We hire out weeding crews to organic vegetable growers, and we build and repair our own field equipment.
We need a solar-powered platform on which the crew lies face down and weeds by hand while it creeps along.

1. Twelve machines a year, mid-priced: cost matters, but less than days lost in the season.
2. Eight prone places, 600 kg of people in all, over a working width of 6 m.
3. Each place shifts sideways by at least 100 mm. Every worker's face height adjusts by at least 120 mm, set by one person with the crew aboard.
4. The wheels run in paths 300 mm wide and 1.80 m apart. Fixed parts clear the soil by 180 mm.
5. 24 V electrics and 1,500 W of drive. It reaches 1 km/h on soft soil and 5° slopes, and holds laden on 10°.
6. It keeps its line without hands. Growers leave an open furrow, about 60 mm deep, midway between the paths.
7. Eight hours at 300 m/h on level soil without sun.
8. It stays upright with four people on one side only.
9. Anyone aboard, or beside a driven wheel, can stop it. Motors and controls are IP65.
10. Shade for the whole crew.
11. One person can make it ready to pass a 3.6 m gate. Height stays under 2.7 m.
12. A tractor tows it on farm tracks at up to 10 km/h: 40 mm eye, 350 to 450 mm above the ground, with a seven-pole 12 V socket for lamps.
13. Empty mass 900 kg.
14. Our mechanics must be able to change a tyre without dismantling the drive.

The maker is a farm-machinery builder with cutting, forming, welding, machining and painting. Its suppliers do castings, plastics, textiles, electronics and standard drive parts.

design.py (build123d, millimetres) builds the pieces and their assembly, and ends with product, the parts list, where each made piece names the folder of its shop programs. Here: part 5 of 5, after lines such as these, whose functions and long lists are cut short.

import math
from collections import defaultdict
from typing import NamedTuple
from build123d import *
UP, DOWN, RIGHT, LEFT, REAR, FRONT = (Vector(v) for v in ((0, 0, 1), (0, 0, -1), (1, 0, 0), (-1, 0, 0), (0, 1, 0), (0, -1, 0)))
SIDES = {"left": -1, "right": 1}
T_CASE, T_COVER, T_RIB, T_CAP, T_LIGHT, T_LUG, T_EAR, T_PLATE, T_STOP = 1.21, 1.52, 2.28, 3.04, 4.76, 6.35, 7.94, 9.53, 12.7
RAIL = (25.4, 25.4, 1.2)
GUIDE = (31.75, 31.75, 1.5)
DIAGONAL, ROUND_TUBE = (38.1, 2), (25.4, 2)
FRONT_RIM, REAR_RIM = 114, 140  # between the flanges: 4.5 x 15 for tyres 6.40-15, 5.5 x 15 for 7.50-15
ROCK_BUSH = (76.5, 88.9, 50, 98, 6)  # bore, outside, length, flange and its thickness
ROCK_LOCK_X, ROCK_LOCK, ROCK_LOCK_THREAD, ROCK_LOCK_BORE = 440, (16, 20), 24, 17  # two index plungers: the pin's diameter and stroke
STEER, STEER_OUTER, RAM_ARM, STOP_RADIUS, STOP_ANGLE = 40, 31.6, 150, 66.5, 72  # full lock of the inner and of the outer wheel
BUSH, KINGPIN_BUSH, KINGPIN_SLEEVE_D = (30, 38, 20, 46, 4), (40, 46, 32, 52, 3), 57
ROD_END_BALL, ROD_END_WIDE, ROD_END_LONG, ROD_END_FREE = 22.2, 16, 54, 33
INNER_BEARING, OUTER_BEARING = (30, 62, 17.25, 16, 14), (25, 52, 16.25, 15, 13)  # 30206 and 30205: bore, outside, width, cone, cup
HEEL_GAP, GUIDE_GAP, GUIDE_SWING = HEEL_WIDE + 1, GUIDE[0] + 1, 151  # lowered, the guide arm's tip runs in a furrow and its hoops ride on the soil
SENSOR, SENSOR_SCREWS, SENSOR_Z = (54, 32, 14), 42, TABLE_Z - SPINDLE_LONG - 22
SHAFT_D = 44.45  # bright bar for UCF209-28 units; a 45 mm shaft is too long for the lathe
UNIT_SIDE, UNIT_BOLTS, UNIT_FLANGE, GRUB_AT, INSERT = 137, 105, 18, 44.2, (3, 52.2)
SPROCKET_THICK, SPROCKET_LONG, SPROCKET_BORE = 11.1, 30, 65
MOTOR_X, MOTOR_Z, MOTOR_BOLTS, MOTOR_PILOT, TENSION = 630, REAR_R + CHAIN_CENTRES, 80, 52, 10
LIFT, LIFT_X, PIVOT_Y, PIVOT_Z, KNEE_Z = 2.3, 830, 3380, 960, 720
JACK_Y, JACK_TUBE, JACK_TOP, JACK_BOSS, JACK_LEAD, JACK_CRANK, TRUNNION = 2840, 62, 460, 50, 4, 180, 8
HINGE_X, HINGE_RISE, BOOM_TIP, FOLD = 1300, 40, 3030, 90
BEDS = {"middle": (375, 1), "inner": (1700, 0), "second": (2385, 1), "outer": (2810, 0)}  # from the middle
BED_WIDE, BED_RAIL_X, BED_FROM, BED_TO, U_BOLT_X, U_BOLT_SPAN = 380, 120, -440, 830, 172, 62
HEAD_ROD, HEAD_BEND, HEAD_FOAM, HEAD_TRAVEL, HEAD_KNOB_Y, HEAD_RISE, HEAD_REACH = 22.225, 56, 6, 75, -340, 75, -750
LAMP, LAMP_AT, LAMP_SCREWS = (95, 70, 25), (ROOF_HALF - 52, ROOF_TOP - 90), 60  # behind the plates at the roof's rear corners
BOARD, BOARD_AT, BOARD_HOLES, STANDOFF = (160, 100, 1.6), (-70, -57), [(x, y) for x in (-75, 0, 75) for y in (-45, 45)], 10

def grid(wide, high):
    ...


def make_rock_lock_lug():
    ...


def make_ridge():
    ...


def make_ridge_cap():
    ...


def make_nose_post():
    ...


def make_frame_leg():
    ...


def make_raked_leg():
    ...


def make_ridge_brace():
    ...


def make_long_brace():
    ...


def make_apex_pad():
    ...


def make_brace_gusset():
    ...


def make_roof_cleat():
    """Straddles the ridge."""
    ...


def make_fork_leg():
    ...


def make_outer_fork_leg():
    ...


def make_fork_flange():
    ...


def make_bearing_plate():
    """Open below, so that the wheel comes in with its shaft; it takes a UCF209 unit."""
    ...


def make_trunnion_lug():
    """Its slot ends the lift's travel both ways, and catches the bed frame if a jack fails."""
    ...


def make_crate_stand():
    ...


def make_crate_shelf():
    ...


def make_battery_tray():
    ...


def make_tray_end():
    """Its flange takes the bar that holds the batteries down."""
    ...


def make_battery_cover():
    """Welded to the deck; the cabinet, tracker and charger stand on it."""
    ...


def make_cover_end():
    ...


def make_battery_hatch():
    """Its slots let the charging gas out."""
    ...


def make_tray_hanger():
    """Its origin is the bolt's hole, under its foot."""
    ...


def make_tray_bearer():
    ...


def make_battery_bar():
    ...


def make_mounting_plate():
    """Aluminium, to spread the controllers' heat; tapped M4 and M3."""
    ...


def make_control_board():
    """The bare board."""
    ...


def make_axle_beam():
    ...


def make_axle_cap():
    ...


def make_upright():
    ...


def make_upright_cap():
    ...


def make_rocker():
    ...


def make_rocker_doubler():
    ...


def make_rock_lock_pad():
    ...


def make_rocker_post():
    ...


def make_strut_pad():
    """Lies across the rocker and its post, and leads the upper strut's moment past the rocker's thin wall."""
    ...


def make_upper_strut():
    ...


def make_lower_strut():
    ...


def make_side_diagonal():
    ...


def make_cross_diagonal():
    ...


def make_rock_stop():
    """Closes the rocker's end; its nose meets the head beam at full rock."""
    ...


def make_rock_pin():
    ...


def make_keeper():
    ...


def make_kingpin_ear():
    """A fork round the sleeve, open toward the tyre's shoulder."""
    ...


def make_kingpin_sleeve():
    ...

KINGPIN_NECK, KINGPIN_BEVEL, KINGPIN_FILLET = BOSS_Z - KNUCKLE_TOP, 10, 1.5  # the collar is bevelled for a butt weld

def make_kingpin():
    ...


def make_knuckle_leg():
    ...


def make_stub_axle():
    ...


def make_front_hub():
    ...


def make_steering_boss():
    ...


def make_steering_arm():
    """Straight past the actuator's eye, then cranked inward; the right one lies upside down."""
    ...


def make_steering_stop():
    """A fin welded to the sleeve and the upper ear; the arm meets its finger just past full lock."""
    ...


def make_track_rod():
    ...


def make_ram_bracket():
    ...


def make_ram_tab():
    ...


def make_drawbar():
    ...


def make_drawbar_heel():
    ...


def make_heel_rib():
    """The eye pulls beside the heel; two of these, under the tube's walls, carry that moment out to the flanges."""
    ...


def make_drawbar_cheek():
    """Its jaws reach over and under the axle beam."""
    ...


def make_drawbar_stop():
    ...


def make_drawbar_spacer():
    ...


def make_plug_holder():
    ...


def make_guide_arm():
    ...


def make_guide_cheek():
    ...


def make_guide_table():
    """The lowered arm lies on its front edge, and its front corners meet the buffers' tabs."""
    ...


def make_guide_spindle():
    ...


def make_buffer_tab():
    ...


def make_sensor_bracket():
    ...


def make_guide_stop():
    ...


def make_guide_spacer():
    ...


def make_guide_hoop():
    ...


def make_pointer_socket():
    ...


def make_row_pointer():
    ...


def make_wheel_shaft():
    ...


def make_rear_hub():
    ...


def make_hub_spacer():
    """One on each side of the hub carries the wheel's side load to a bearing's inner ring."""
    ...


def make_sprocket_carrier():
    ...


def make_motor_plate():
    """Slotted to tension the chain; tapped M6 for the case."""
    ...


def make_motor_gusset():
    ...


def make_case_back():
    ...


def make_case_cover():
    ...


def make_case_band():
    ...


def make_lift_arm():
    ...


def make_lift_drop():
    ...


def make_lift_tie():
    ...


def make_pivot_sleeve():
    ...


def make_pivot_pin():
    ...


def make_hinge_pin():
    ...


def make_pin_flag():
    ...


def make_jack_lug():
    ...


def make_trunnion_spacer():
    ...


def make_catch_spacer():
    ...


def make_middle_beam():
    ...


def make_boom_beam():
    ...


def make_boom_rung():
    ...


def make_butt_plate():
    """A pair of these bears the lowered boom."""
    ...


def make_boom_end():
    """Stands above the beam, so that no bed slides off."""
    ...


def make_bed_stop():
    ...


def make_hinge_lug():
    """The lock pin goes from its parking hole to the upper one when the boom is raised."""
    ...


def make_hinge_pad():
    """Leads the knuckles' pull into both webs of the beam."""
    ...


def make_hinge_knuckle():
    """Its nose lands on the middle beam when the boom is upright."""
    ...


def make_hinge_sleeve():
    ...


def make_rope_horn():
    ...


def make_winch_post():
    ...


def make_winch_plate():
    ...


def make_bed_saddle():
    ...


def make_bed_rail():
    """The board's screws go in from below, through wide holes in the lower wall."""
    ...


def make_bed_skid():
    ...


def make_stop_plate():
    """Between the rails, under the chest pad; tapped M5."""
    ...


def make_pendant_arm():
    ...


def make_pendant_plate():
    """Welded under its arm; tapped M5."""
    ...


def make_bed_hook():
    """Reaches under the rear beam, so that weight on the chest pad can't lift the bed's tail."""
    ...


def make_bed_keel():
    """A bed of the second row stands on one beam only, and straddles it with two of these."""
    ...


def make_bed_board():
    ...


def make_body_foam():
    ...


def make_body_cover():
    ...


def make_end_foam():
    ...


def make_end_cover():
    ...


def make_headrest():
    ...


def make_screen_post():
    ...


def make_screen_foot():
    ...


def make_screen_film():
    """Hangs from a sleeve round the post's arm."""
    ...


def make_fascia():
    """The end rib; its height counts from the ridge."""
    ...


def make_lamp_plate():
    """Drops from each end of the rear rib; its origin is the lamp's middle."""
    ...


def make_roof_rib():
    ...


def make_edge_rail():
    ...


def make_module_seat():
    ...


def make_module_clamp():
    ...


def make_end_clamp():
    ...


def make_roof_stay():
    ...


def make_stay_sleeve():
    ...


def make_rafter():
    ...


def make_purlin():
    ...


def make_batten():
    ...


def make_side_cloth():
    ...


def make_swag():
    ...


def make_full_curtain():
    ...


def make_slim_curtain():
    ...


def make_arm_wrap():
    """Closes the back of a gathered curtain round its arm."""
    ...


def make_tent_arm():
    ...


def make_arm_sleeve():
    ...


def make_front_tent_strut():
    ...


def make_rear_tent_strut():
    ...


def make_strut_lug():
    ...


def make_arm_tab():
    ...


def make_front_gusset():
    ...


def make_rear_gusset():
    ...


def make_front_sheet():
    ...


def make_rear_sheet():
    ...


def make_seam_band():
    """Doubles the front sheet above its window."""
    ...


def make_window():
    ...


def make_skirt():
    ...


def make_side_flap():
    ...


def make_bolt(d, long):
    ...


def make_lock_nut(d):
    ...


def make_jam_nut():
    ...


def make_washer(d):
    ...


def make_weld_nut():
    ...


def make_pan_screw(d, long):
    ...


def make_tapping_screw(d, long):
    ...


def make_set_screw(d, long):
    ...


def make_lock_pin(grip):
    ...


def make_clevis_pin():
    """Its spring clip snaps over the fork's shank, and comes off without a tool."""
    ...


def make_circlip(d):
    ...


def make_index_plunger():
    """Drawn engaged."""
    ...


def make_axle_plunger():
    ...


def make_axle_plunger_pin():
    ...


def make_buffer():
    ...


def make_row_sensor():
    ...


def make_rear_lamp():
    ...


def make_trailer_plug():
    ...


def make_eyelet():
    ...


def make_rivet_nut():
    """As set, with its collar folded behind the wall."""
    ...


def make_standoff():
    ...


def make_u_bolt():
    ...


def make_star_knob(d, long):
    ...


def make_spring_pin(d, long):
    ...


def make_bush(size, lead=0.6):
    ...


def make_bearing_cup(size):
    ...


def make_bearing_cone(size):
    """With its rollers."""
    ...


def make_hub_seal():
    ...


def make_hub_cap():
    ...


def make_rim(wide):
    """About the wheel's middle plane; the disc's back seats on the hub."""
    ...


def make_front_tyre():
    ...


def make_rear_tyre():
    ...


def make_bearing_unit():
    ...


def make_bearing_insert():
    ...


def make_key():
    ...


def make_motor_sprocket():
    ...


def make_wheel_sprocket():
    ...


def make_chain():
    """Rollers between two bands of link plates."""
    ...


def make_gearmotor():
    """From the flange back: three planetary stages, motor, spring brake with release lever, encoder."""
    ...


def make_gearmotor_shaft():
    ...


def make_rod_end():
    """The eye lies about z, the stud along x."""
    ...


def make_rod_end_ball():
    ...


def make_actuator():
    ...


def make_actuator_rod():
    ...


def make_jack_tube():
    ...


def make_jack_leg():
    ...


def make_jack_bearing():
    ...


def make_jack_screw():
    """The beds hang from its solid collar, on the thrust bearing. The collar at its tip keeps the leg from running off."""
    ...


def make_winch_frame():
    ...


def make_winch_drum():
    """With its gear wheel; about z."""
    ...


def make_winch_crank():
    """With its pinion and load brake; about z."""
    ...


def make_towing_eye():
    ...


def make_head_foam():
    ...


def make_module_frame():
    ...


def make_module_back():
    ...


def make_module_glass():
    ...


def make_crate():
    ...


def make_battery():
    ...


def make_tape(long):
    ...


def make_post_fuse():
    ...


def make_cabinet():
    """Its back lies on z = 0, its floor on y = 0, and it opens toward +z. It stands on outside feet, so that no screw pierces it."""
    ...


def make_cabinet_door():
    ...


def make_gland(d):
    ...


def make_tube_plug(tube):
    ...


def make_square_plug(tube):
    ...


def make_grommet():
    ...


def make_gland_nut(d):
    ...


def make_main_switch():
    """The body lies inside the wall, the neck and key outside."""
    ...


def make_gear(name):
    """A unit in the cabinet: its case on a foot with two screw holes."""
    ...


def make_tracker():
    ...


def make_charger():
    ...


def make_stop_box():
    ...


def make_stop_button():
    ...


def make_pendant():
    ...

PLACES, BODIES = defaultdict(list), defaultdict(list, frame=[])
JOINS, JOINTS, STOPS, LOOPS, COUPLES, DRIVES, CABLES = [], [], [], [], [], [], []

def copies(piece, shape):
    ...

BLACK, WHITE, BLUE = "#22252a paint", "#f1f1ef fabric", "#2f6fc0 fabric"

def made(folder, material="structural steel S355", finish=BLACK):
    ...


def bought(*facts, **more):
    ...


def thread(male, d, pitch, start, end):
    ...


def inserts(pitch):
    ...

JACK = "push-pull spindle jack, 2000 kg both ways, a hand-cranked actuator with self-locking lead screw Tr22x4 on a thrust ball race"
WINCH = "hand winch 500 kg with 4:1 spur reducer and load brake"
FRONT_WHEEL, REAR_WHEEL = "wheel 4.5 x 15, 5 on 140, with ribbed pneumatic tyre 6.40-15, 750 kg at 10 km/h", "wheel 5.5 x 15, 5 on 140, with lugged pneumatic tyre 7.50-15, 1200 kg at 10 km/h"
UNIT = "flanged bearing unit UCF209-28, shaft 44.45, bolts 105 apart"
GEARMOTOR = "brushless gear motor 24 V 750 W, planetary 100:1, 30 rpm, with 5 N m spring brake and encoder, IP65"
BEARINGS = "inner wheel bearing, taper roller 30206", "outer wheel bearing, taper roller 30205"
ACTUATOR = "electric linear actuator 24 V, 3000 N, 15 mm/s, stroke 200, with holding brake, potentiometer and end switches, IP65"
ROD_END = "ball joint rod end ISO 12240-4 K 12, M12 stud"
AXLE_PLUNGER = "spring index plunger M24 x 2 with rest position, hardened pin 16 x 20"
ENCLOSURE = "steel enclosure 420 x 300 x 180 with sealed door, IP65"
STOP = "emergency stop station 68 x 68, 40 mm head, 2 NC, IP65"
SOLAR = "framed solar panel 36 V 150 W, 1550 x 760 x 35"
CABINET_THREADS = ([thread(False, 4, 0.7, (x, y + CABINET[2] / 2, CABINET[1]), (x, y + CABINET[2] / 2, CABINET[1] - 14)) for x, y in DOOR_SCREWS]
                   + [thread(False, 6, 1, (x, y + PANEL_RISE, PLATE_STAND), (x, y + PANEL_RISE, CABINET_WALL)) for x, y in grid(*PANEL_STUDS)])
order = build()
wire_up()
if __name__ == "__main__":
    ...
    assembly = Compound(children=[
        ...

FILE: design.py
        *copies("Trunnion lug", make_trunnion_lug()),  # Trunnion lug
        *copies("Fork leg", make_fork_leg()),  # Fork leg
        *copies("Bearing plate", make_bearing_plate()),  # Bearing plate
        *copies("Motor plate", make_motor_plate()),  # Motor plate
        *copies("Motor gusset", make_motor_gusset()),  # Motor gusset
        *copies("Tray hanger", make_tray_hanger()),  # Tray hanger
        *copies("Battery cover", make_battery_cover()),  # Battery cover
        *copies("Cover end", make_cover_end()),  # Cover end
        *copies("Frame leg", make_frame_leg()),  # Frame leg
        *copies("Apex pad", make_apex_pad()),  # Apex pad
        *copies("Ridge brace", make_ridge_brace()),  # Ridge brace
        *copies("Raked leg", make_raked_leg()),  # Raked leg
        *copies("Brace gusset", make_brace_gusset()),  # Brace gusset
        *copies("Long brace", make_long_brace()),  # Long brace
        *copies("Ridge", make_ridge()),  # Ridge
        *copies("Strut lug", make_strut_lug()),  # Strut lug
        *copies("Front tent strut", make_front_tent_strut()),  # Front tent strut
        *copies("Arm tab", make_arm_tab()),  # Arm tab
        *copies("Rear tent strut", make_rear_tent_strut()),  # Rear tent strut
        *copies("Ridge cap", make_ridge_cap()),  # Ridge cap
        *copies("Roof cleat", make_roof_cleat()),  # Roof cleat
        *copies("Front gusset", make_front_gusset()),  # Front gusset
        *copies("Rear gusset", make_rear_gusset()),  # Rear gusset
        *copies("Rafter", make_rafter()),  # Rafter
        *copies("Purlin", make_purlin()),  # Purlin
        *copies("Crate stand", make_crate_stand()),  # Crate stand
        *copies("Crate shelf", make_crate_shelf()),  # Crate shelf
        *copies("Rock bush", make_bush(ROCK_BUSH)),  # Rock bush
        *copies("Front middle beam", make_middle_beam()),  # Front middle beam
        *copies("Lift tie", make_lift_tie()),  # Lift tie
        *copies("Rear middle beam", make_middle_beam()),  # Rear middle beam
        *copies("Butt plate", make_butt_plate()),  # Butt plate
        *copies("Hinge lug", make_hinge_lug()),  # Hinge lug
        *copies("Lift drop", make_lift_drop()),  # Lift drop
        *copies("Lift arm", make_lift_arm()),  # Lift arm
        *copies("Pivot sleeve", make_pivot_sleeve()),  # Pivot sleeve
        *copies("Jack lug", make_jack_lug()),  # Jack lug
        *copies("Winch post", make_winch_post()),  # Winch post
        *copies("Winch plate", make_winch_plate()),  # Winch plate
        *copies("Bush", make_bush(BUSH)),  # Bush
        *copies("Pivot pin", make_pivot_pin()),  # Pivot pin
        *copies("Pin flag", make_pin_flag()),  # Pin flag
        *copies("Bolt M6x10", make_bolt(6, 10)),  # Bolt M6x10
        *copies("Jack tube", make_jack_tube()),  # Jack tube
        *copies("Jack leg", make_jack_leg()),  # Jack leg
        *copies("Jack screw", make_jack_screw()),  # Jack screw
        *copies("Trunnion spacer", make_trunnion_spacer()),  # Trunnion spacer
        *copies("Washer M12", make_washer(12)),  # Washer M12
        *copies("Bolt M12x30", make_bolt(12, 30)),  # Bolt M12x30
        *copies("Bolt M20x150", make_bolt(20, 150)),  # Bolt M20x150
        *copies("Nut M20", make_lock_nut(20)),  # Nut M20
        *copies("Wheel shaft", make_wheel_shaft()),  # Wheel shaft
        *copies("Key", make_key()),  # Key
        *copies("Rear hub", make_rear_hub()),  # Rear hub
        *copies("Set screw", make_set_screw(8, 12)),  # Set screw
        *copies("Rear rim", make_rim(REAR_RIM)),  # Rear rim
        *copies("Rear tyre", make_rear_tyre()),  # Rear tyre
        *copies("Bolt M14x20", make_bolt(14, 20)),  # Bolt M14x20
        *copies("Bearing unit", make_bearing_unit()),  # Bearing unit
        *copies("Bearing insert", make_bearing_insert()),  # Bearing insert
        *copies("Grub screw", make_set_screw(8, 8)),  # Grub screw
        *copies("Bolt M14x45", make_bolt(14, 45)),  # Bolt M14x45
        *copies("Nut M14", make_lock_nut(14)),  # Nut M14
        *copies("Rivet nut", make_rivet_nut()),  # Rivet nut
        *copies("Case back", make_case_back()),  # Case back
        *copies("Screw M5x16", make_pan_screw(5, 16)),  # Screw M5x16
        *copies("Gearmotor", make_gearmotor()),  # Gearmotor
        *copies("Gearmotor shaft", make_gearmotor_shaft()),  # Gearmotor shaft
        *copies("Motor sprocket", make_motor_sprocket()),  # Motor sprocket
        *copies("Washer M10", make_washer(10)),  # Washer M10
        *copies("Bolt M10x25", make_bolt(10, 25)),  # Bolt M10x25
        *copies("Wheel sprocket", make_wheel_sprocket()),  # Wheel sprocket
        *copies("Chain", make_chain()),  # Chain
        *copies("Case cover", make_case_cover()),  # Case cover
        *copies("Case band", make_case_band()),  # Case band
        *copies("Front left boom beam", make_boom_beam()),  # Front left boom beam
        *copies("Boom rung", make_boom_rung()),  # Boom rung
        *copies("Rear boom beam", make_boom_beam()),  # Rear boom beam
        *copies("Rope horn", make_rope_horn()),  # Rope horn
        *copies("Boom end", make_boom_end()),  # Boom end
        *copies("Hinge knuckle", make_hinge_knuckle()),  # Hinge knuckle
        *copies("Hinge sleeve", make_hinge_sleeve()),  # Hinge sleeve
        *copies("Hinge pin", make_hinge_pin()),  # Hinge pin
        *copies("Lock pin 10x80", make_lock_pin(80)),  # Lock pin 10x80
        *copies("Winch frame", make_winch_frame()),  # Winch frame
        *copies("Winch drum", make_winch_drum()),  # Winch drum
        *copies("Winch crank", make_winch_crank()),  # Winch crank
        *copies("Nut M10", make_lock_nut(10)),  # Nut M10
        *copies("Front right boom beam", make_boom_beam()),  # Front right boom beam
        *copies("Battery tray", make_battery_tray()),  # Battery tray
        *copies("Tray end", make_tray_end()),  # Tray end
        *copies("End tape", make_tape(220)),  # End tape
        *copies("Wall tape", make_tape(680)),  # Wall tape
        *copies("Gland", make_gland(20)),  # Gland
        *copies("Gland nut", make_gland_nut(20)),  # Gland nut
        *copies("Battery", make_battery()),  # Battery
        *copies("Post fuse", make_post_fuse()),  # Post fuse
        *copies("Battery bar", make_battery_bar()),  # Battery bar
        *copies("Bolt M8x16", make_bolt(8, 16)),  # Bolt M8x16
        *copies("Nut M8", make_lock_nut(8)),  # Nut M8
        *copies("Cabinet", make_cabinet()),  # Cabinet
        *copies("Tracker", make_tracker()),  # Tracker
        *copies("Charger", make_charger()),  # Charger
        *copies("Tapping screw 4.8x13", make_tapping_screw(4.8, 13)),  # Tapping screw 4.8x13
        *copies("Mounting plate", make_mounting_plate()),  # Mounting plate
        *copies("Motor controller", make_gear("Motor controller")),  # Motor controller
        *copies("Contactor", make_gear("Contactor")),  # Contactor
        *copies("Fuse holder", make_gear("Fuse holder")),  # Fuse holder
        *copies("Safety relay", make_gear("Safety relay")),  # Safety relay
        *copies("Screw M4x8", make_pan_screw(4, 8)),  # Screw M4x8
        *copies("Standoff", make_standoff()),  # Standoff
        *copies("Control board", make_control_board()),  # Control board
        *copies("Screw M3x6", make_pan_screw(3, 6)),  # Screw M3x6
        *copies("Bolt M6x12", make_bolt(6, 12)),  # Bolt M6x12
        *copies("Main switch", make_main_switch()),  # Main switch
        *copies("Cabinet door", make_cabinet_door()),  # Cabinet door
        *copies("Crate", make_crate()),  # Crate
        *copies("Screen foot", make_screen_foot()),  # Screen foot
        *copies("Screen post", make_screen_post()),  # Screen post
        *copies("Screen film", make_screen_film()),  # Screen film
        *copies("Tube plug", make_tube_plug(ROUND_TUBE)),  # Tube plug
        *copies("U bolt", make_u_bolt()),  # U bolt
        *copies("Bed saddle", make_bed_saddle()),  # Bed saddle
        *copies("Bed rail", make_bed_rail()),  # Bed rail
        *copies("Bed skid", make_bed_skid()),  # Bed skid
        *copies("Bed hook", make_bed_hook()),  # Bed hook
        *copies("Rail plug", make_square_plug(RAIL)),  # Rail plug
        *copies("Bed board", make_bed_board()),  # Bed board
        *copies("Tapping screw 4.2x9.5", make_tapping_screw(4.2, 9.5)),  # Tapping screw 4.2x9.5
        *copies("Body foam", make_body_foam()),  # Body foam
        *copies("Body cover", make_body_cover()),  # Body cover
        *copies("End foam", make_end_foam()),  # End foam
        *copies("End cover", make_end_cover()),  # End cover
        *copies("Headrest", make_headrest()),  # Headrest
        *copies("Head foam", make_head_foam()),  # Head foam
        *copies("Star knob M8", make_star_knob(8, 20)),  # Star knob M8
        *copies("Bed keel", make_bed_keel()),  # Bed keel
        *copies("Stop box", make_stop_box()),  # Stop box
        *copies("Stop button", make_stop_button()),  # Stop button
        *copies("Pendant", make_pendant()),  # Pendant
        *copies("Axle beam", make_axle_beam()),  # Axle beam
        *copies("Axle cap", make_axle_cap()),  # Axle cap
        *copies("Kingpin ear", make_kingpin_ear()),  # Kingpin ear
        *copies("Kingpin sleeve", make_kingpin_sleeve()),  # Kingpin sleeve
        *copies("Steering stop", make_steering_stop()),  # Steering stop
        *copies("Upright", make_upright()),  # Upright
        *copies("Upright cap", make_upright_cap()),  # Upright cap
        *copies("Upper strut", make_upper_strut()),  # Upper strut
        *copies("Drawbar cheek", make_drawbar_cheek()),  # Drawbar cheek
        *copies("Drawbar stop", make_drawbar_stop()),  # Drawbar stop
        *copies("Guide cheek", make_guide_cheek()),  # Guide cheek
        *copies("Guide stop", make_guide_stop()),  # Guide stop
        *copies("Pointer socket", make_pointer_socket()),  # Pointer socket
        *copies("Weld nut", make_weld_nut()),  # Weld nut
        *copies("Ram bracket", make_ram_bracket()),  # Ram bracket
        *copies("Ram tab", make_ram_tab()),  # Ram tab
        *copies("Rocker", make_rocker()),  # Rocker
        *copies("Side diagonal", make_side_diagonal()),  # Side diagonal
        *copies("Cross diagonal", make_cross_diagonal()),  # Cross diagonal
        *copies("Rocker post", make_rocker_post()),  # Rocker post
        *copies("Lower strut", make_lower_strut()),  # Lower strut
        *copies("Rock stop", make_rock_stop()),  # Rock stop
        *copies("Rock pin", make_rock_pin()),  # Rock pin
        *copies("Knuckle leg", make_knuckle_leg()),  # Knuckle leg
        *copies("Kingpin", make_kingpin()),  # Kingpin
        *copies("Stub axle", make_stub_axle()),  # Stub axle
        *copies("Steering boss", make_steering_boss()),  # Steering boss
        *copies("Steering arm", make_steering_arm()),  # Steering arm
        *copies("Spring pin 10x50", make_spring_pin(10, 50)),  # Spring pin 10x50
        *copies("Front hub", make_front_hub()),  # Front hub
        *copies("Inner bearing cup", make_bearing_cup(INNER_BEARING)),  # Inner bearing cup
        *copies("Inner bearing cone", make_bearing_cone(INNER_BEARING)),  # Inner bearing cone
        *copies("Outer bearing cup", make_bearing_cup(OUTER_BEARING)),  # Outer bearing cup
        *copies("Outer bearing cone", make_bearing_cone(OUTER_BEARING)),  # Outer bearing cone
        *copies("Hub seal", make_hub_seal()),  # Hub seal
        *copies("Washer M20", make_washer(20)),  # Washer M20
        *copies("Hub cap", make_hub_cap()),  # Hub cap
        *copies("Hub set screw", make_set_screw(6, 6)),  # Hub set screw
        *copies("Front rim", make_rim(FRONT_RIM)),  # Front rim
        *copies("Front tyre", make_front_tyre()),  # Front tyre
        *copies("Actuator", make_actuator()),  # Actuator
        *copies("Actuator rod", make_actuator_rod()),  # Actuator rod
        *copies("Bolt M12x45", make_bolt(12, 45)),  # Bolt M12x45
        *copies("Nut M12", make_lock_nut(12)),  # Nut M12
        *copies("Track rod", make_track_rod()),  # Track rod
        *copies("Rod end", make_rod_end()),  # Rod end
        *copies("Rod end ball", make_rod_end_ball()),  # Rod end ball
        *copies("Jam nut", make_jam_nut()),  # Jam nut
        *copies("Keeper", make_keeper()),  # Keeper
        *copies("Side cloth", make_side_cloth()),  # Side cloth
        *copies("Swag", make_swag()),  # Swag
        *copies("Batten", make_batten()),  # Batten
        *copies("Tent arm", make_tent_arm()),  # Tent arm
        *copies("Arm sleeve", make_arm_sleeve()),  # Arm sleeve
        *copies("Bolt M8x55", make_bolt(8, 55)),  # Bolt M8x55
        *copies("Grommet", make_grommet()),  # Grommet
        *copies("Edge rail", make_edge_rail()),  # Edge rail
        *copies("Module seat", make_module_seat()),  # Module seat

        *copies("Roof rib", make_roof_rib()),  # Roof rib
        *copies("Fascia", make_fascia()),  # Fascia
        *copies("Roof stay", make_roof_stay()),  # Roof stay
        *copies("Stay sleeve", make_stay_sleeve()),  # Stay sleeve
        *copies("Bolt M8x35", make_bolt(8, 35)),  # Bolt M8x35
        *copies("Bolt M8x80", make_bolt(8, 80)),  # Bolt M8x80
        *copies("Module frame", make_module_frame()),  # Module frame
        *copies("Module back", make_module_back()),  # Module back
        *copies("Module glass", make_module_glass()),  # Module glass
        *copies("End clamp", make_end_clamp()),  # End clamp
        *copies("Module clamp", make_module_clamp()),  # Module clamp
        *copies("Front sheet", make_front_sheet()),  # Front sheet
        *copies("Cloth washer", make_washer(5)),  # Cloth washer
        *copies("Arm wrap", make_arm_wrap()),  # Arm wrap
        *copies("Full curtain", make_full_curtain()),  # Full curtain
        *copies("Slim curtain", make_slim_curtain()),  # Slim curtain
        *copies("Rear sheet", make_rear_sheet()),  # Rear sheet
        *copies("Window", make_window()),  # Window
        *copies("Side flap", make_side_flap()),  # Side flap
        *copies("Skirt", make_skirt()),  # Skirt
        *copies("Drawbar heel", make_drawbar_heel()),  # Drawbar heel
        *copies("Heel rib", make_heel_rib()),  # Heel rib
        *copies("Drawbar", make_drawbar()),  # Drawbar
        *copies("Towing eye", make_towing_eye()),  # Towing eye
        *copies("Drawbar spacer", make_drawbar_spacer()),  # Drawbar spacer
        *copies("Bolt M12x170", make_bolt(12, 170)),  # Bolt M12x170
        *copies("Lock pin 10x50", make_lock_pin(50)),  # Lock pin 10x50
        *copies("Lock pin 10x150", make_lock_pin(150)),  # Lock pin 10x150
        *copies("Axle plunger", make_axle_plunger()),  # Axle plunger
        *copies("Axle plunger pin", make_axle_plunger_pin()),  # Axle plunger pin
        *copies("Guide arm", make_guide_arm()),  # Guide arm
        *copies("Guide hoop", make_guide_hoop()),  # Guide hoop
        *copies("Guide plug", make_square_plug(GUIDE)),  # Guide plug
        *copies("Guide spacer", make_guide_spacer()),  # Guide spacer
        *copies("Bolt M12x70", make_bolt(12, 70)),  # Bolt M12x70
        *copies("Row pointer", make_row_pointer()),  # Row pointer
        *copies("Nose post", make_nose_post()),  # Nose post
        *copies("Rock lock lug", make_rock_lock_lug()),  # Rock lock lug
        *copies("Rock lock pad", make_rock_lock_pad()),  # Rock lock pad
        *copies("Strut pad", make_strut_pad()),  # Strut pad
        *copies("Rocker doubler", make_rocker_doubler()),  # Rocker doubler
        *copies("Outer fork leg", make_outer_fork_leg()),  # Outer fork leg
        *copies("Fork flange", make_fork_flange()),  # Fork flange
        *copies("Hub spacer", make_hub_spacer()),  # Hub spacer
        *copies("Sprocket carrier", make_sprocket_carrier()),  # Sprocket carrier
        *copies("Catch spacer", make_catch_spacer()),  # Catch spacer
        *copies("Hinge pad", make_hinge_pad()),  # Hinge pad
        *copies("Bed stop", make_bed_stop()),  # Bed stop
        *copies("Tray bearer", make_tray_bearer()),  # Tray bearer
        *copies("Battery hatch", make_battery_hatch()),  # Battery hatch
        *copies("Stop plate", make_stop_plate()),  # Stop plate
        *copies("Pendant arm", make_pendant_arm()),  # Pendant arm
        *copies("Pendant plate", make_pendant_plate()),  # Pendant plate
        *copies("Guide table", make_guide_table()),  # Guide table
        *copies("Guide spindle", make_guide_spindle()),  # Guide spindle
        *copies("Buffer tab", make_buffer_tab()),  # Buffer tab
        *copies("Sensor bracket", make_sensor_bracket()),  # Sensor bracket
        *copies("Plug holder", make_plug_holder()),  # Plug holder
        *copies("Lamp plate", make_lamp_plate()),  # Lamp plate
        *copies("Seam band", make_seam_band()),  # Seam band
        *copies("Kingpin bush", make_bush(KINGPIN_BUSH, KINGPIN_FILLET)),  # Kingpin bush
        *copies("Jack bearing", make_jack_bearing()),  # Jack bearing
        *copies("Bolt M12x35", make_bolt(12, 35)),  # Bolt M12x35
        *copies("Bolt M8x25", make_bolt(8, 25)),  # Bolt M8x25
        *copies("Screw M5x10", make_pan_screw(5, 10)),  # Screw M5x10
        *copies("Circlip 65", make_circlip(SPROCKET_BORE)),  # Circlip 65
        *copies("Circlip 30", make_circlip(BUSH[0])),  # Circlip 30
        *copies("Index plunger", make_index_plunger()),  # Index plunger
        *copies("Clevis pin", make_clevis_pin()),  # Clevis pin
        *copies("Tray washer", make_washer(8)),  # Tray washer
        *copies("Large gland", make_gland(25)),  # Large gland
        *copies("Large gland nut", make_gland_nut(25)),  # Large gland nut
        *copies("Minus bar", make_gear("Minus bar")),  # Minus bar
        *copies("Guide buffer", make_buffer()),  # Guide buffer
        *copies("Row sensor", make_row_sensor()),  # Row sensor
        *copies("Sensor magnet", make_bolt(8, 12)),  # Sensor magnet
        *copies("Rear lamp", make_rear_lamp()),  # Rear lamp
        *copies("Trailer plug", make_trailer_plug()),  # Trailer plug
        *copies("Eyelet", make_eyelet()),  # Eyelet
    ])
    beds = range(1, 2 * len(BEDS) + 1)
    product = {
        "name": "Solar weeding platform",
        "yearly": 12,
        "pieces": {
            "Rear beam": made("rear_beam"),
            "Deck rail": made("deck_rail"),
            "Deck beam": made("deck_beam"),
            "Backbone": made("backbone"),
            "Head beam": made("head_beam"),
            "Rock housing": made("rock_housing"),
            "Rock sleeve": made("rock_sleeve"),
            "Main cap": made("main_cap"),
            "Beam cap": made("beam_cap"),
            "Pivot lug": made("pivot_lug"),
            "Trunnion lug": made("trunnion_lug"),
            "Fork leg": made("fork_leg"),
            "Bearing plate": made("bearing_plate"),
            "Motor plate": made("motor_plate"),
            "Motor gusset": made("motor_gusset"),
            "Tray hanger": made("tray_hanger", "mild steel S235"),
            "Battery cover": made("battery_cover", "mild steel S235"),
            "Cover end": made("cover_end", "mild steel S235"),
            "Frame leg": made("frame_leg"),
            "Apex pad": made("apex_pad"),
            "Ridge brace": made("ridge_brace"),
            "Raked leg": made("raked_leg"),
            "Brace gusset": made("brace_gusset"),
            "Long brace": made("long_brace"),
            "Ridge": made("ridge"),
            "Strut lug": made("strut_lug"),
            "Front tent strut": made("front_tent_strut"),
            "Arm tab": made("arm_tab"),
            "Rear tent strut": made("rear_tent_strut"),
            "Ridge cap": made("ridge_cap"),
            "Roof cleat": made("roof_cleat"),
            "Front gusset": made("front_gusset"),
            "Rear gusset": made("rear_gusset"),
            "Rafter": made("rafter"),
            "Purlin": made("purlin"),
            "Crate stand": made("crate_stand", "mild steel S235"),
            "Crate shelf": made("crate_shelf", "mild steel S235"),
            "Front middle beam": made("middle_beam"),
            "Lift tie": made("lift_tie"),
            "Rear middle beam": made("middle_beam"),
            "Butt plate": made("butt_plate"),
            "Hinge lug": made("hinge_lug"),
            "Lift drop": made("lift_drop"),
            "Lift arm": made("lift_arm"),
            "Pivot sleeve": made("pivot_sleeve"),
            "Jack lug": made("jack_lug"),
            "Winch post": made("winch_post"),
            "Winch plate": made("winch_plate"),
            "Pivot pin": made("pivot_pin", "structural steel S355", "zinc steel"),
            "Pin flag": made("pin_flag", "structural steel S355", "zinc steel"),
            "Trunnion spacer": made("trunnion_spacer", "structural steel S355", "zinc steel"),
            "Wheel shaft": made("wheel_shaft", "steel C45", "zinc steel"),
            "Rear hub": made("rear_hub", "steel C45", "grey paint"),
            "Case back": made("case_back", "mild steel S235"),
            "Case cover": made("case_cover", "mild steel S235"),
            "Case band": made("case_band", "mild steel S235"),
            "Front left boom beam": made("boom_beam"),
            "Boom rung": made("boom_rung"),
            "Rear boom beam": made("boom_beam"),
            "Rope horn": made("rope_horn"),
            "Boom end": made("boom_end"),
            "Hinge knuckle": made("hinge_knuckle"),
            "Hinge sleeve": made("hinge_sleeve"),
            "Hinge pin": made("hinge_pin", "structural steel S355", "zinc steel"),
            "Front right boom beam": made("boom_beam"),
            "Battery tray": made("battery_tray", "mild steel S235"),
            "Tray end": made("tray_end", "mild steel S235"),
            "Battery bar": made("battery_bar", "mild steel S235"),
            "Mounting plate": made("mounting_plate", "aluminium 6061-T6", "aluminium"),
            "Control board": made("control_board", "FR4", "green"),
            "Screen foot": made("screen_foot", "structural steel S355", "zinc steel"),
            "Screen post": made("screen_post", "structural steel S355", "zinc steel"),
            "Screen film": made("screen_film", "PET", "clear"),
            "Bed saddle": made("bed_saddle"),
            "Bed rail": made("bed_rail"),
            "Bed skid": made("bed_skid"),
            "Bed hook": made("bed_hook"),
            "Bed board": made("bed_board", "plywood", "plywood"),
            "Body foam": made("body_foam", "foam", "grey foam"),
            "Body cover": made("body_cover", "fabric", BLUE),
            "End foam": made("end_foam", "foam", "grey foam"),
            "End cover": made("end_cover", "fabric", BLUE),
            "Headrest": made("headrest", "aluminium 6061-T4", "aluminium"),
            "Bed keel": made("bed_keel"),
            "Axle beam": made("axle_beam"),
            "Axle cap": made("axle_cap"),
            "Kingpin ear": made("kingpin_ear"),
            "Kingpin sleeve": made("kingpin_sleeve"),
            "Steering stop": made("steering_stop"),
            "Upright": made("upright"),
            "Upright cap": made("upright_cap"),
            "Upper strut": made("upper_strut"),
            "Drawbar cheek": made("drawbar_cheek"),
            "Drawbar stop": made("drawbar_stop"),
            "Guide cheek": made("guide_cheek"),
            "Guide stop": made("guide_stop"),
            "Pointer socket": made("pointer_socket"),
            "Ram bracket": made("ram_bracket"),
            "Ram tab": made("ram_tab"),
            "Rocker": made("rocker"),
            "Side diagonal": made("side_diagonal"),
            "Cross diagonal": made("cross_diagonal"),
            "Rocker post": made("rocker_post"),
            "Lower strut": made("lower_strut"),
            "Rock stop": made("rock_stop"),
            "Rock pin": made("rock_pin"),
            "Knuckle leg": made("knuckle_leg"),
            "Kingpin": made("kingpin"),
            "Stub axle": made("stub_axle", "alloy steel 42CrMo4"),
            "Steering boss": made("steering_boss"),
            "Steering arm": made("steering_arm"),
            "Front hub": made("front_hub", "steel C45", "grey paint"),
            "Track rod": made("track_rod"),
            "Keeper": made("keeper", "mild steel S235", "zinc steel"),
            "Side cloth": made("side_cloth", "fabric", WHITE),
            "Swag": made("swag", "fabric", WHITE),
            "Batten": made("batten", "aluminium 6063-T6", "#f1f1ef paint"),
            "Tent arm": made("tent_arm"),
            "Arm sleeve": made("arm_sleeve"),
            "Edge rail": made("edge_rail", "mild steel S235"),
            "Module seat": made("module_seat", "mild steel S235"),
            "Roof rib": made("roof_rib", "mild steel S235"),
            "Fascia": made("fascia", "mild steel S235"),
            "Roof stay": made("roof_stay"),
            "Stay sleeve": made("stay_sleeve"),
            "End clamp": made("end_clamp", "aluminium 6061-T6", "aluminium"),
            "Module clamp": made("module_clamp", "aluminium 6061-T6", "aluminium"),
            "Front sheet": made("front_sheet", "fabric", WHITE),
            "Arm wrap": made("arm_wrap", "fabric", WHITE),
            "Full curtain": made("full_curtain", "fabric", WHITE),
            "Slim curtain": made("slim_curtain", "fabric", WHITE),
            "Rear sheet": made("rear_sheet", "fabric", WHITE),
            "Window": made("window", "PET", "clear"),
            "Side flap": made("side_flap", "fabric", WHITE),
            "Skirt": made("skirt", "fabric", WHITE),
            "Drawbar heel": made("drawbar_heel", "mild steel S235"),
            "Heel rib": made("heel_rib"),
            "Drawbar": made("drawbar"),
            "Drawbar spacer": made("drawbar_spacer", "structural steel S355", "zinc steel"),
            "Guide arm": made("guide_arm"),
            "Guide hoop": made("guide_hoop", "mild steel S235"),
            "Guide spacer": made("guide_spacer", "structural steel S355", "zinc steel"),
            "Row pointer": made("row_pointer", "mild steel S235", "zinc steel"),
            "Nose post": made("nose_post"),
            "Rock lock lug": made("rock_lock_lug"),
            "Rock lock pad": made("rock_lock_pad"),
            "Strut pad": made("strut_pad"),
            "Rocker doubler": made("rocker_doubler"),
            "Outer fork leg": made("outer_fork_leg"),
            "Fork flange": made("fork_flange"),
            "Hub spacer": made("hub_spacer", "structural steel S355", "zinc steel"),
            "Sprocket carrier": made("sprocket_carrier", "steel C45", "zinc steel"),
            "Catch spacer": made("catch_spacer", "structural steel S355", "zinc steel"),
            "Hinge pad": made("hinge_pad"),
            "Bed stop": made("bed_stop"),
            "Tray bearer": made("tray_bearer"),
            "Battery hatch": made("battery_hatch", "mild steel S235"),
            "Stop plate": made("stop_plate"),
            "Pendant arm": made("pendant_arm"),
            "Pendant plate": made("pendant_plate"),
            "Guide table": made("guide_table"),
            "Guide spindle": made("guide_spindle"),
            "Buffer tab": made("buffer_tab"),
            "Sensor bracket": made("sensor_bracket"),
            "Plug holder": made("plug_holder"),
            "Lamp plate": made("lamp_plate", "mild steel S235"),
            "Seam band": made("seam_band", "fabric", WHITE),
            "Rock bush": bought("flanged bronze bush with graphite plugs 76.5 x 88.9 x 50, flange 98 x 6", "phosphor bronze", "bronze", 740),
            "Bush": bought("flanged sintered bush 30 x 38 x 20, flange 46 x 4", "sintered bronze", "bronze", 70),
            "Bolt M6x10": bought("ISO4017 M6x10"),
            "Jack tube": bought(JACK, "steel", BLACK, 3000, [thread(False, 12, 1.75, (s * JACK_BOSS, 0, 0), (s * 26, 0, 0)) for s in (-1, 1)]),
            "Jack leg": bought(JACK, "steel", "zinc steel", 2200),
            "Jack screw": bought(JACK, "steel C45", BLACK, 1500),
            "Washer M12": bought("ISO7089 M12"),
            "Bolt M12x30": bought("ISO4017 M12x30"),
            "Bolt M20x150": bought("ISO4017 M20x150"),
            "Nut M20": bought("ISO7040 M20"),
            "Key": bought("parallel key DIN6885 A 14 x 9 x 100, steel C45", "steel C45", "steel", 96),
            "Set screw": bought("ISO4026 M8x12"),
            "Rear rim": bought(REAR_WHEEL, "steel", "#b9bdc2 paint", 8000),
            "Rear tyre": bought(REAR_WHEEL, "rubber NR", "#55534f rubber", 15000),
            "Bolt M14x20": bought("ISO4017 M14x20"),
            "Bearing unit": bought(UNIT, "cast iron", BLACK, 1890),
            "Bearing insert": bought(UNIT, "bearing steel 100Cr6", "bright steel", 310, [thread(False, 8, 1.25, (28.4, 0, GRUB_AT), (SHAFT_D / 2, 0, GRUB_AT))]),
            "Grub screw": bought("ISO4026 M8x8"),
            "Bolt M14x45": bought("ISO4017 M14x45"),
            "Nut M14": bought("ISO7040 M14"),
            "Rivet nut": bought("blind rivet nut M5, flat head, sheet 0.5-3, steel", "zinc steel", "zinc steel", 2, [thread(False, 5, 0.8, (0, 0, -4), (0, 0, -9.5))], set=True),
            "Screw M5x16": bought("ISO7045 M5x16"),
            "Gearmotor": bought(GEARMOTOR, "aluminium and steel", "dark grey paint", 14000, [thread(False, 10, 1.5, (x, y, 0), (x, y, -18)) for x, y in grid(MOTOR_BOLTS, MOTOR_BOLTS)]),
            "Gearmotor shaft": bought(GEARMOTOR, "alloy steel 42CrMo4", "bright steel", 620),
            "Motor sprocket": bought("sprocket 12B-1, 13 teeth, bore 30, keyway 8, hardened teeth", "steel C45", "steel", 640, [thread(False, 8, 1.25, (29, 0, 20), (18.3, 0, 20))]),
            "Washer M10": bought("ISO7089 M10"),
            "Bolt M10x25": bought("ISO4017 M10x25"),
            "Wheel sprocket": bought("sprocket 12B-1, 50 teeth, bronze-bushed bore 65, two pin holes, hardened teeth", "steel C45", "steel", 4500),
            "Chain": bought("roller chain 12B-1, simplex, 80 pitches", "steel", "steel", 1900),
            "Lock pin 10x80": bought("ball lock pin 10 x 80, T handle, stainless, 43 kN double shear", "stainless steel 304", "stainless steel", 72),
            "Winch frame": bought(WINCH, "mild steel S235", "zinc steel", 1140),
            "Winch drum": bought(WINCH, "mild steel S235", "zinc steel", 1540),
            "Winch crank": bought(WINCH, "mild steel S235", BLACK, 1070),
            "Nut M10": bought("ISO7040 M10"),
            "End tape": bought("self-adhesive foam tape 30 x 4, 220 long", "foam", "black foam", 4),
            "Wall tape": bought("self-adhesive foam tape 30 x 4, 680 long", "foam", "black foam", 11),
            "Gland": bought("cable gland M20 x 1.5, cable 7 to 13 mm, nylon, IP68", "PA6", "black plastic", 13, [thread(True, 20, 1.5, (0, 0, 0), (0, 0, -8))]),
            "Gland nut": bought("hex lock nut M20x1.5, nylon", "PA6", "black plastic", 2, [thread(False, 20, 1.5, (0, 0, 0), (0, 0, 6))]),
            "Battery": bought("sealed deep-cycle lead battery (AGM) GC2, 6 V 200 Ah", "lead in PP", "dark grey plastic", 28000),
            "Post fuse": bought("battery post clamp with 125 A fuse, 58 V", "tinned brass in PA6", "red plastic", 90),
            "Bolt M8x16": bought("ISO4017 M8x16"),
            "Nut M8": bought("ISO7040 M8"),
            "Cabinet": bought(ENCLOSURE, "steel DC01", "#aeb6bd paint", 4200, CABINET_THREADS),
            "Tracker": bought("solar charge controller MPPT 100 V, 24 V 50 A, with DC isolator, three fused inputs and output fuse, IP65", "aluminium", "#1f3fa0 paint", 2200),
            "Charger": bought("on-board battery charger 24 V 12 A, double insulated, IP65", "aluminium", "dark grey paint", 1900),
            "Tapping screw 4.8x13": bought("TAPPING 4.8x13"),
            "Motor controller": bought("brushless motor controller 24 V 60 A with enable input", "aluminium", "dark grey paint", 550),
            "Contactor": bought("contactor 24 V 125 A", "PBT-GF30", "black plastic", 400),
            "Fuse holder": bought("fuse holder with 100 A fuse, 32 V", "PBT-GF30", "black plastic", 90),
            "Safety relay": bought("two-channel safety relay 24 V 6 A with manual reset", "PA6", "yellow plastic", 180),
            "Screw M4x8": bought("ISO7045 M4x8"),
            "Standoff": bought("hexagon standoff M3 x 10, male and female", "brass C360", "brass", 2, [thread(True, 3, 0.5, (0, 0, 0), (0, 0, -6)), thread(False, 3, 0.5, (0, 0, STANDOFF), (0, 0, 3))]),
            "Screw M3x6": bought("ISO7045 M3x6"),
            "Bolt M6x12": bought("ISO4017 M6x12"),
            "Main switch": bought("battery main switch 24 V 150 A", "PA6-GF30", "red plastic", 140, [thread(True, 20, 1.5, (0, 0, 0), (0, 0, 14))]),
            "Cabinet door": bought(ENCLOSURE, "steel DC01", "#aeb6bd paint", 1400),
            "Crate": bought("stacking crate 400 x 300 x 235", "PP", "#1746c8 plastic", 1400),
            "Tube plug": bought("ribbed end plug for round tube 25.4 x 2", "LDPE", "grey plastic", 4),
            "U bolt": bought("square U-bolt M10 for 50 x 100 tube", "bolt steel 23MnB4", "zinc steel", 190, [thread(True, 10, 1.5, (0, s * U_BOLT_SPAN / 2, 20), (0, s * U_BOLT_SPAN / 2, -10)) for s in (-1, 1)]),
            "Rail plug": bought("ribbed end plug for square tube 25.4 x 1.2", "LDPE", "black plastic", 4),
            "Tapping screw 4.2x9.5": bought("TAPPING 4.2x9.5"),
            "Head foam": bought("foam grip tube 22 x 6", "foam", "#d4d6da foam", 15),
            "Star knob M8": bought("seven-lobe hand screw M8x20, 40 across", "steel stud in PA6", "black plastic", 30, [thread(True, 8, 1.25, (0, 0, 0), (0, 0, -20))]),
            "Stop box": bought(STOP, "ABS", "yellow plastic", 110),
            "Stop button": bought(STOP, "ABS", "red plastic", 45),
            "Pendant": bought("control pendant 24 V with reset and charge gauge, and 5 V joystick, speed knob and row-guide selector, IP65", "ASA", "dark grey plastic", 600),
            "Weld nut": bought("hexagon weld nut DIN 929 M8", "mild steel S235", BLACK, 5, [thread(False, 8, 1.25, (0, 0, 0), (0, 0, 6.5))]),
            "Spring pin 10x50": bought("slotted spring pin ISO 8752 10 x 50", "spring steel", "zinc steel", 20),
            "Inner bearing cup": bought(BEARINGS[0], "bearing steel 100Cr6", "ground steel", 76),
            "Inner bearing cone": bought(BEARINGS[0], "bearing steel 100Cr6", "ground steel", 154),
            "Outer bearing cup": bought(BEARINGS[1], "bearing steel 100Cr6", "ground steel", 52),
            "Outer bearing cone": bought(BEARINGS[1], "bearing steel 100Cr6", "ground steel", 100),
            "Hub seal": bought("rotary shaft seal 40 x 62 x 7, type AS, nbr", "rubber NBR", "black rubber", 27),
            "Washer M20": bought("ISO7089 M20"),
            "Hub cap": bought("grease cap for a 52 mm hub", "steel DC01", "grey paint", 90),
            "Hub set screw": bought("ISO4026 M6x6"),
            "Front rim": bought(FRONT_WHEEL, "steel", "#b9bdc2 paint", 7000),
            "Front tyre": bought(FRONT_WHEEL, "rubber NR", "#55534f rubber", 8500),
            "Actuator": bought(ACTUATOR, "aluminium and zinc", BLACK, 2200),
            "Actuator rod": bought(ACTUATOR, "stainless steel", "chrome", 800),
            "Bolt M12x45": bought("ISO4017 M12x45"),
            "Nut M12": bought("ISO7040 M12"),
            "Rod end": bought(ROD_END, "steel", "zinc steel", 59, [thread(True, 12, 1.75, (ROD_END_LONG, 0, 0), (21, 0, 0))]),
            "Rod end ball": bought(ROD_END, "bearing steel", "chrome", 26),
            "Jam nut": bought("ISO4035 M12"),
            "Bolt M8x55": bought("ISO4017 M8x55"),
            "Grommet": bought("rubber grommet for a 25 mm hole in 2 mm sheet", "rubber EPDM", "black rubber", 3),
            "Bolt M8x35": bought("ISO4017 M8x35"),
            "Bolt M8x80": bought("ISO4017 M8x80"),
            "Module frame": bought(SOLAR, "aluminium 6063-T6", "black paint", 1500),
            "Module back": bought(SOLAR, "PET", "#e6dcd2 plastic", 900),
            "Module glass": bought(SOLAR, "glass", "#141c38 paint", 8100),
            "Cloth washer": bought("large washer DIN 9021 5.3", "stainless steel 304", "stainless steel", 1),
            "Towing eye": bought("weld-in towing eye, 40 mm", "structural steel S355", BLACK, 1800),
            "Bolt M12x170": bought("ISO4017 M12x170"),
            "Lock pin 10x50": bought("ball lock pin 10 x 50, T handle, stainless, 43 kN double shear", "stainless steel 304", "stainless steel", 53),
            "Lock pin 10x150": bought("ball lock pin 10 x 150, T handle, stainless, 43 kN double shear", "stainless steel 304", "stainless steel", 115),
            "Axle plunger": bought(AXLE_PLUNGER, "steel", "zinc steel", 120, [thread(True, ROCK_LOCK_THREAD, 2, (0, 0, 0), (0, 0, -T_STOP))]),
            "Axle plunger pin": bought(AXLE_PLUNGER, "steel", "blackened steel", 130),
            "Guide plug": bought("ribbed end plug for square tube 31.75 x 1.5", "LDPE", "black plastic", 6),
            "Bolt M12x70": bought("ISO4017 M12x70"),
            "Kingpin bush": bought("flanged sintered bush 40 x 46 x 32, flange 52 x 3", "sintered bronze", "bronze", 95),
            "Jack bearing": bought(JACK, "bearing steel 100Cr6", "ground steel", 75),
            "Bolt M12x35": bought("ISO4017 M12x35"),
            "Bolt M8x25": bought("ISO4017 M8x25"),
            "Screw M5x10": bought("ISO7045 M5x10"),
            "Circlip 65": bought("circlip DIN 471 65 x 2.5", "spring steel", "zinc steel", 20, flexible=True),
            "Circlip 30": bought("circlip DIN 471 30 x 1.5", "spring steel", "zinc steel", 3, flexible=True),
            "Index plunger": bought("index plunger M20 x 1.5 with rest position, hardened pin 12 x 15", "steel", "zinc steel", 110, [thread(True, 20, 1.5, (0, 0, 0), (0, 0, -17.5))]),
            "Clevis pin": bought("folding spring bolt for fork joints, pin 12 mm with spring clip", "spring steel", "zinc steel", 42),
            "Tray washer": bought("thick hardened washer DIN 6340 8.4", "steel", "zinc steel", 11),
            "Large gland": bought("cable gland M25 x 1.5, cable 13 to 18 mm, nylon, IP68", "PA6", "black plastic", 21, [thread(True, 25, 1.5, (0, 0, 0), (0, 0, -8))]),
            "Large gland nut": bought("hex lock nut M25x1.5, nylon", "PA6", "black plastic", 3, [thread(False, 25, 1.5, (0, 0, 0), (0, 0, 6))]),
            "Minus bar": bought("covered bus bar 150 A with four terminal studs", "tinned copper in PA6", "black plastic", 110),
            "Guide buffer": bought("rubber buffer 20 x 30 with M6 insert, 45 Shore A", "rubber NR", "black rubber", 16, [thread(False, 6, 1, (0, 0, 0), (0, 0, 8))]),
            "Row sensor": bought("touchless Hall angle sensor 5 V, output 0.5 to 4.5 V, IP67", "PBT-GF30", "black plastic", 45, inserts(SENSOR_SCREWS)),
            "Sensor magnet": bought("position marker, magnet in an M8 x 12 hexagon stud", "stainless steel 304", "stainless steel", 11, [thread(True, 8, 1.25, (0, 0, 0), (0, 0, -12))]),
            "Rear lamp": bought("LED trailer rear lamp 12 V 3 W, IP67", "acrylic", "red plastic", 130, inserts(LAMP_SCREWS)),
            "Trailer plug": bought("7-pole trailer plug ISO 1724, 12 V", "PA6", "black plastic", 80),
            "Eyelet": bought("tarpaulin eyelet 12 mm", "brass C260", "black paint", 4, set=True),
        },
        "bodies": BODIES, "joins": JOINS, "joints": JOINTS, "stops": STOPS, "loops": LOOPS, "couples": COUPLES, "drives": DRIVES, "order": order,
        "rolls": {"along": [0, -1, 0], "wheels": [[f"{side} {end.lower()} wheel", f"{end} tyre-{k + 1}"] for end in ("Front", "Rear") for k, side in enumerate(SIDES)]},
        # As the axle rocks, its struts push the hanging cloth aside.
        "bends": [["Front sheet-1", strut] for strut in ("Upper strut-1", "Upper strut-2", "Side diagonal-1", "Cross diagonal-1")]
        + [["Full curtain-1", "Upper strut-1"], ["Slim curtain-1", "Upper strut-2"]]
        + [["Skirt-1", "Lower strut-1"], ["Skirt-1", "Lower strut-2"], ["Side flap-1", "Lower strut-2"]]
        + [[f"Guide buffer-{k}", f"Guide cheek-{k}"] for k in (1, 2)],
        "digs": ["Guide arm-1", "Guide plug-2"],
        # Rails
        #   36 V, 3 x 12.5 A: three bays of three modules, a twin 4 mm2 lead each through the ridge to a 20 A input of the tracker
        #   24 V, 50 A from the tracker and 12 A from the charger: 10 mm2 to the fuse holder, and 10 mm2 back from the minus bar
        #   24 V, 100 A: four 6 V batteries in series, 25 mm2 by the 125 A fuse on the plus post, the 100 A fuse, main switch and contactor to both motor controllers; back by the minus bar
        #   24 V, 7.5 A: from the main switch by the control board's fuse to the safety relay, stop loop and steering relays, and by a 0.5 A fuse to the pendant
        #   5 V, 1 A: the control board's converter, for its microcontroller, the pendant's joystick and knob, the steering potentiometer and the row sensor
        #   12 V, 0.5 A, in tow only: from the tractor by the trailer plug and a 6 mm cable to both rear lamps
        # Loads and inputs
        #   left and right wheel motor, 38 A rated and 60 A peak: own 60 A controller, 3 x 10 mm2 in a 17 mm cable, M25 gland
        #   each motor's brake (1 A), encoder and thermistor: that controller's brake output and inputs, 8 mm cable
        #   steering actuator (4 A) and its potentiometer: relays K1 and K2 and terminal J2, 8 mm cable along the backbone
        #   row sensor: terminal J8, 8 mm cable beside the actuator's
        #   pendant: terminal J6, 8 mm cable down the right lift arm and over the boom's hinge; its reset button closes the safety relay's own 24 V start loop, by J5
        #   ten stop buttons in series on two channels: safety relay, 8 mm cable that takes both loops out and back along each side
        #   contactor coil, and both controllers' enable inputs: a contact of the safety relay each. An open loop cuts drives and steering, both brakes close, and the pendant's reset restarts
        "cables": CABLES,
        "tools": [{"on": f"Bed board-{k}", "at": PLACES["Bed board"][k - 1].position + UP * 150, "payload_kg": 75} for k in beds],
        "carries": [{"on": [f"Bed board-{k}" for k in beds], "newtons": 6000}],
        "show": [{"move": {f"{side} {name}": value for side in SIDES for name, value in (("inner bed", 150), ("inner headrest", HEAD_TRAVEL), ("outer headrest", HEAD_TRAVEL))}, "seconds": 0.7},
                 {"move": {"guide arm pin": 55}, "seconds": 0.2},
                 {"move": {"guide arm": GUIDE_SWING - 4}, "seconds": 0.7},
                 {"move": {"roll": 700}, "seconds": 1.5, "steady": True},
                 {"move": {"left steering": STEER_OUTER - 1, "roll": 1000}, "seconds": 0.8},
                 {"move": {"left steering": 1 - STEER, "roll": 1300}, "seconds": 1},
                 {"move": {"left steering": 0, "bed lift": LIFT}, "seconds": 0.8},
                 {"move": {"left boom": FOLD, "right boom": FOLD}, "seconds": 1.5},
                 {"move": {"left boom": 0, "right boom": 0, "bed lift": 0}, "seconds": 1.5}],
        # IP65 holds for the cabinet, motors and controls; the battery box is vented, and is kept dry by the roof and tent
        "spec": {"grams": 900000, "size": [6060, None, 2438], "volts": 24, "watts": 1500, "ip": 65},
    }
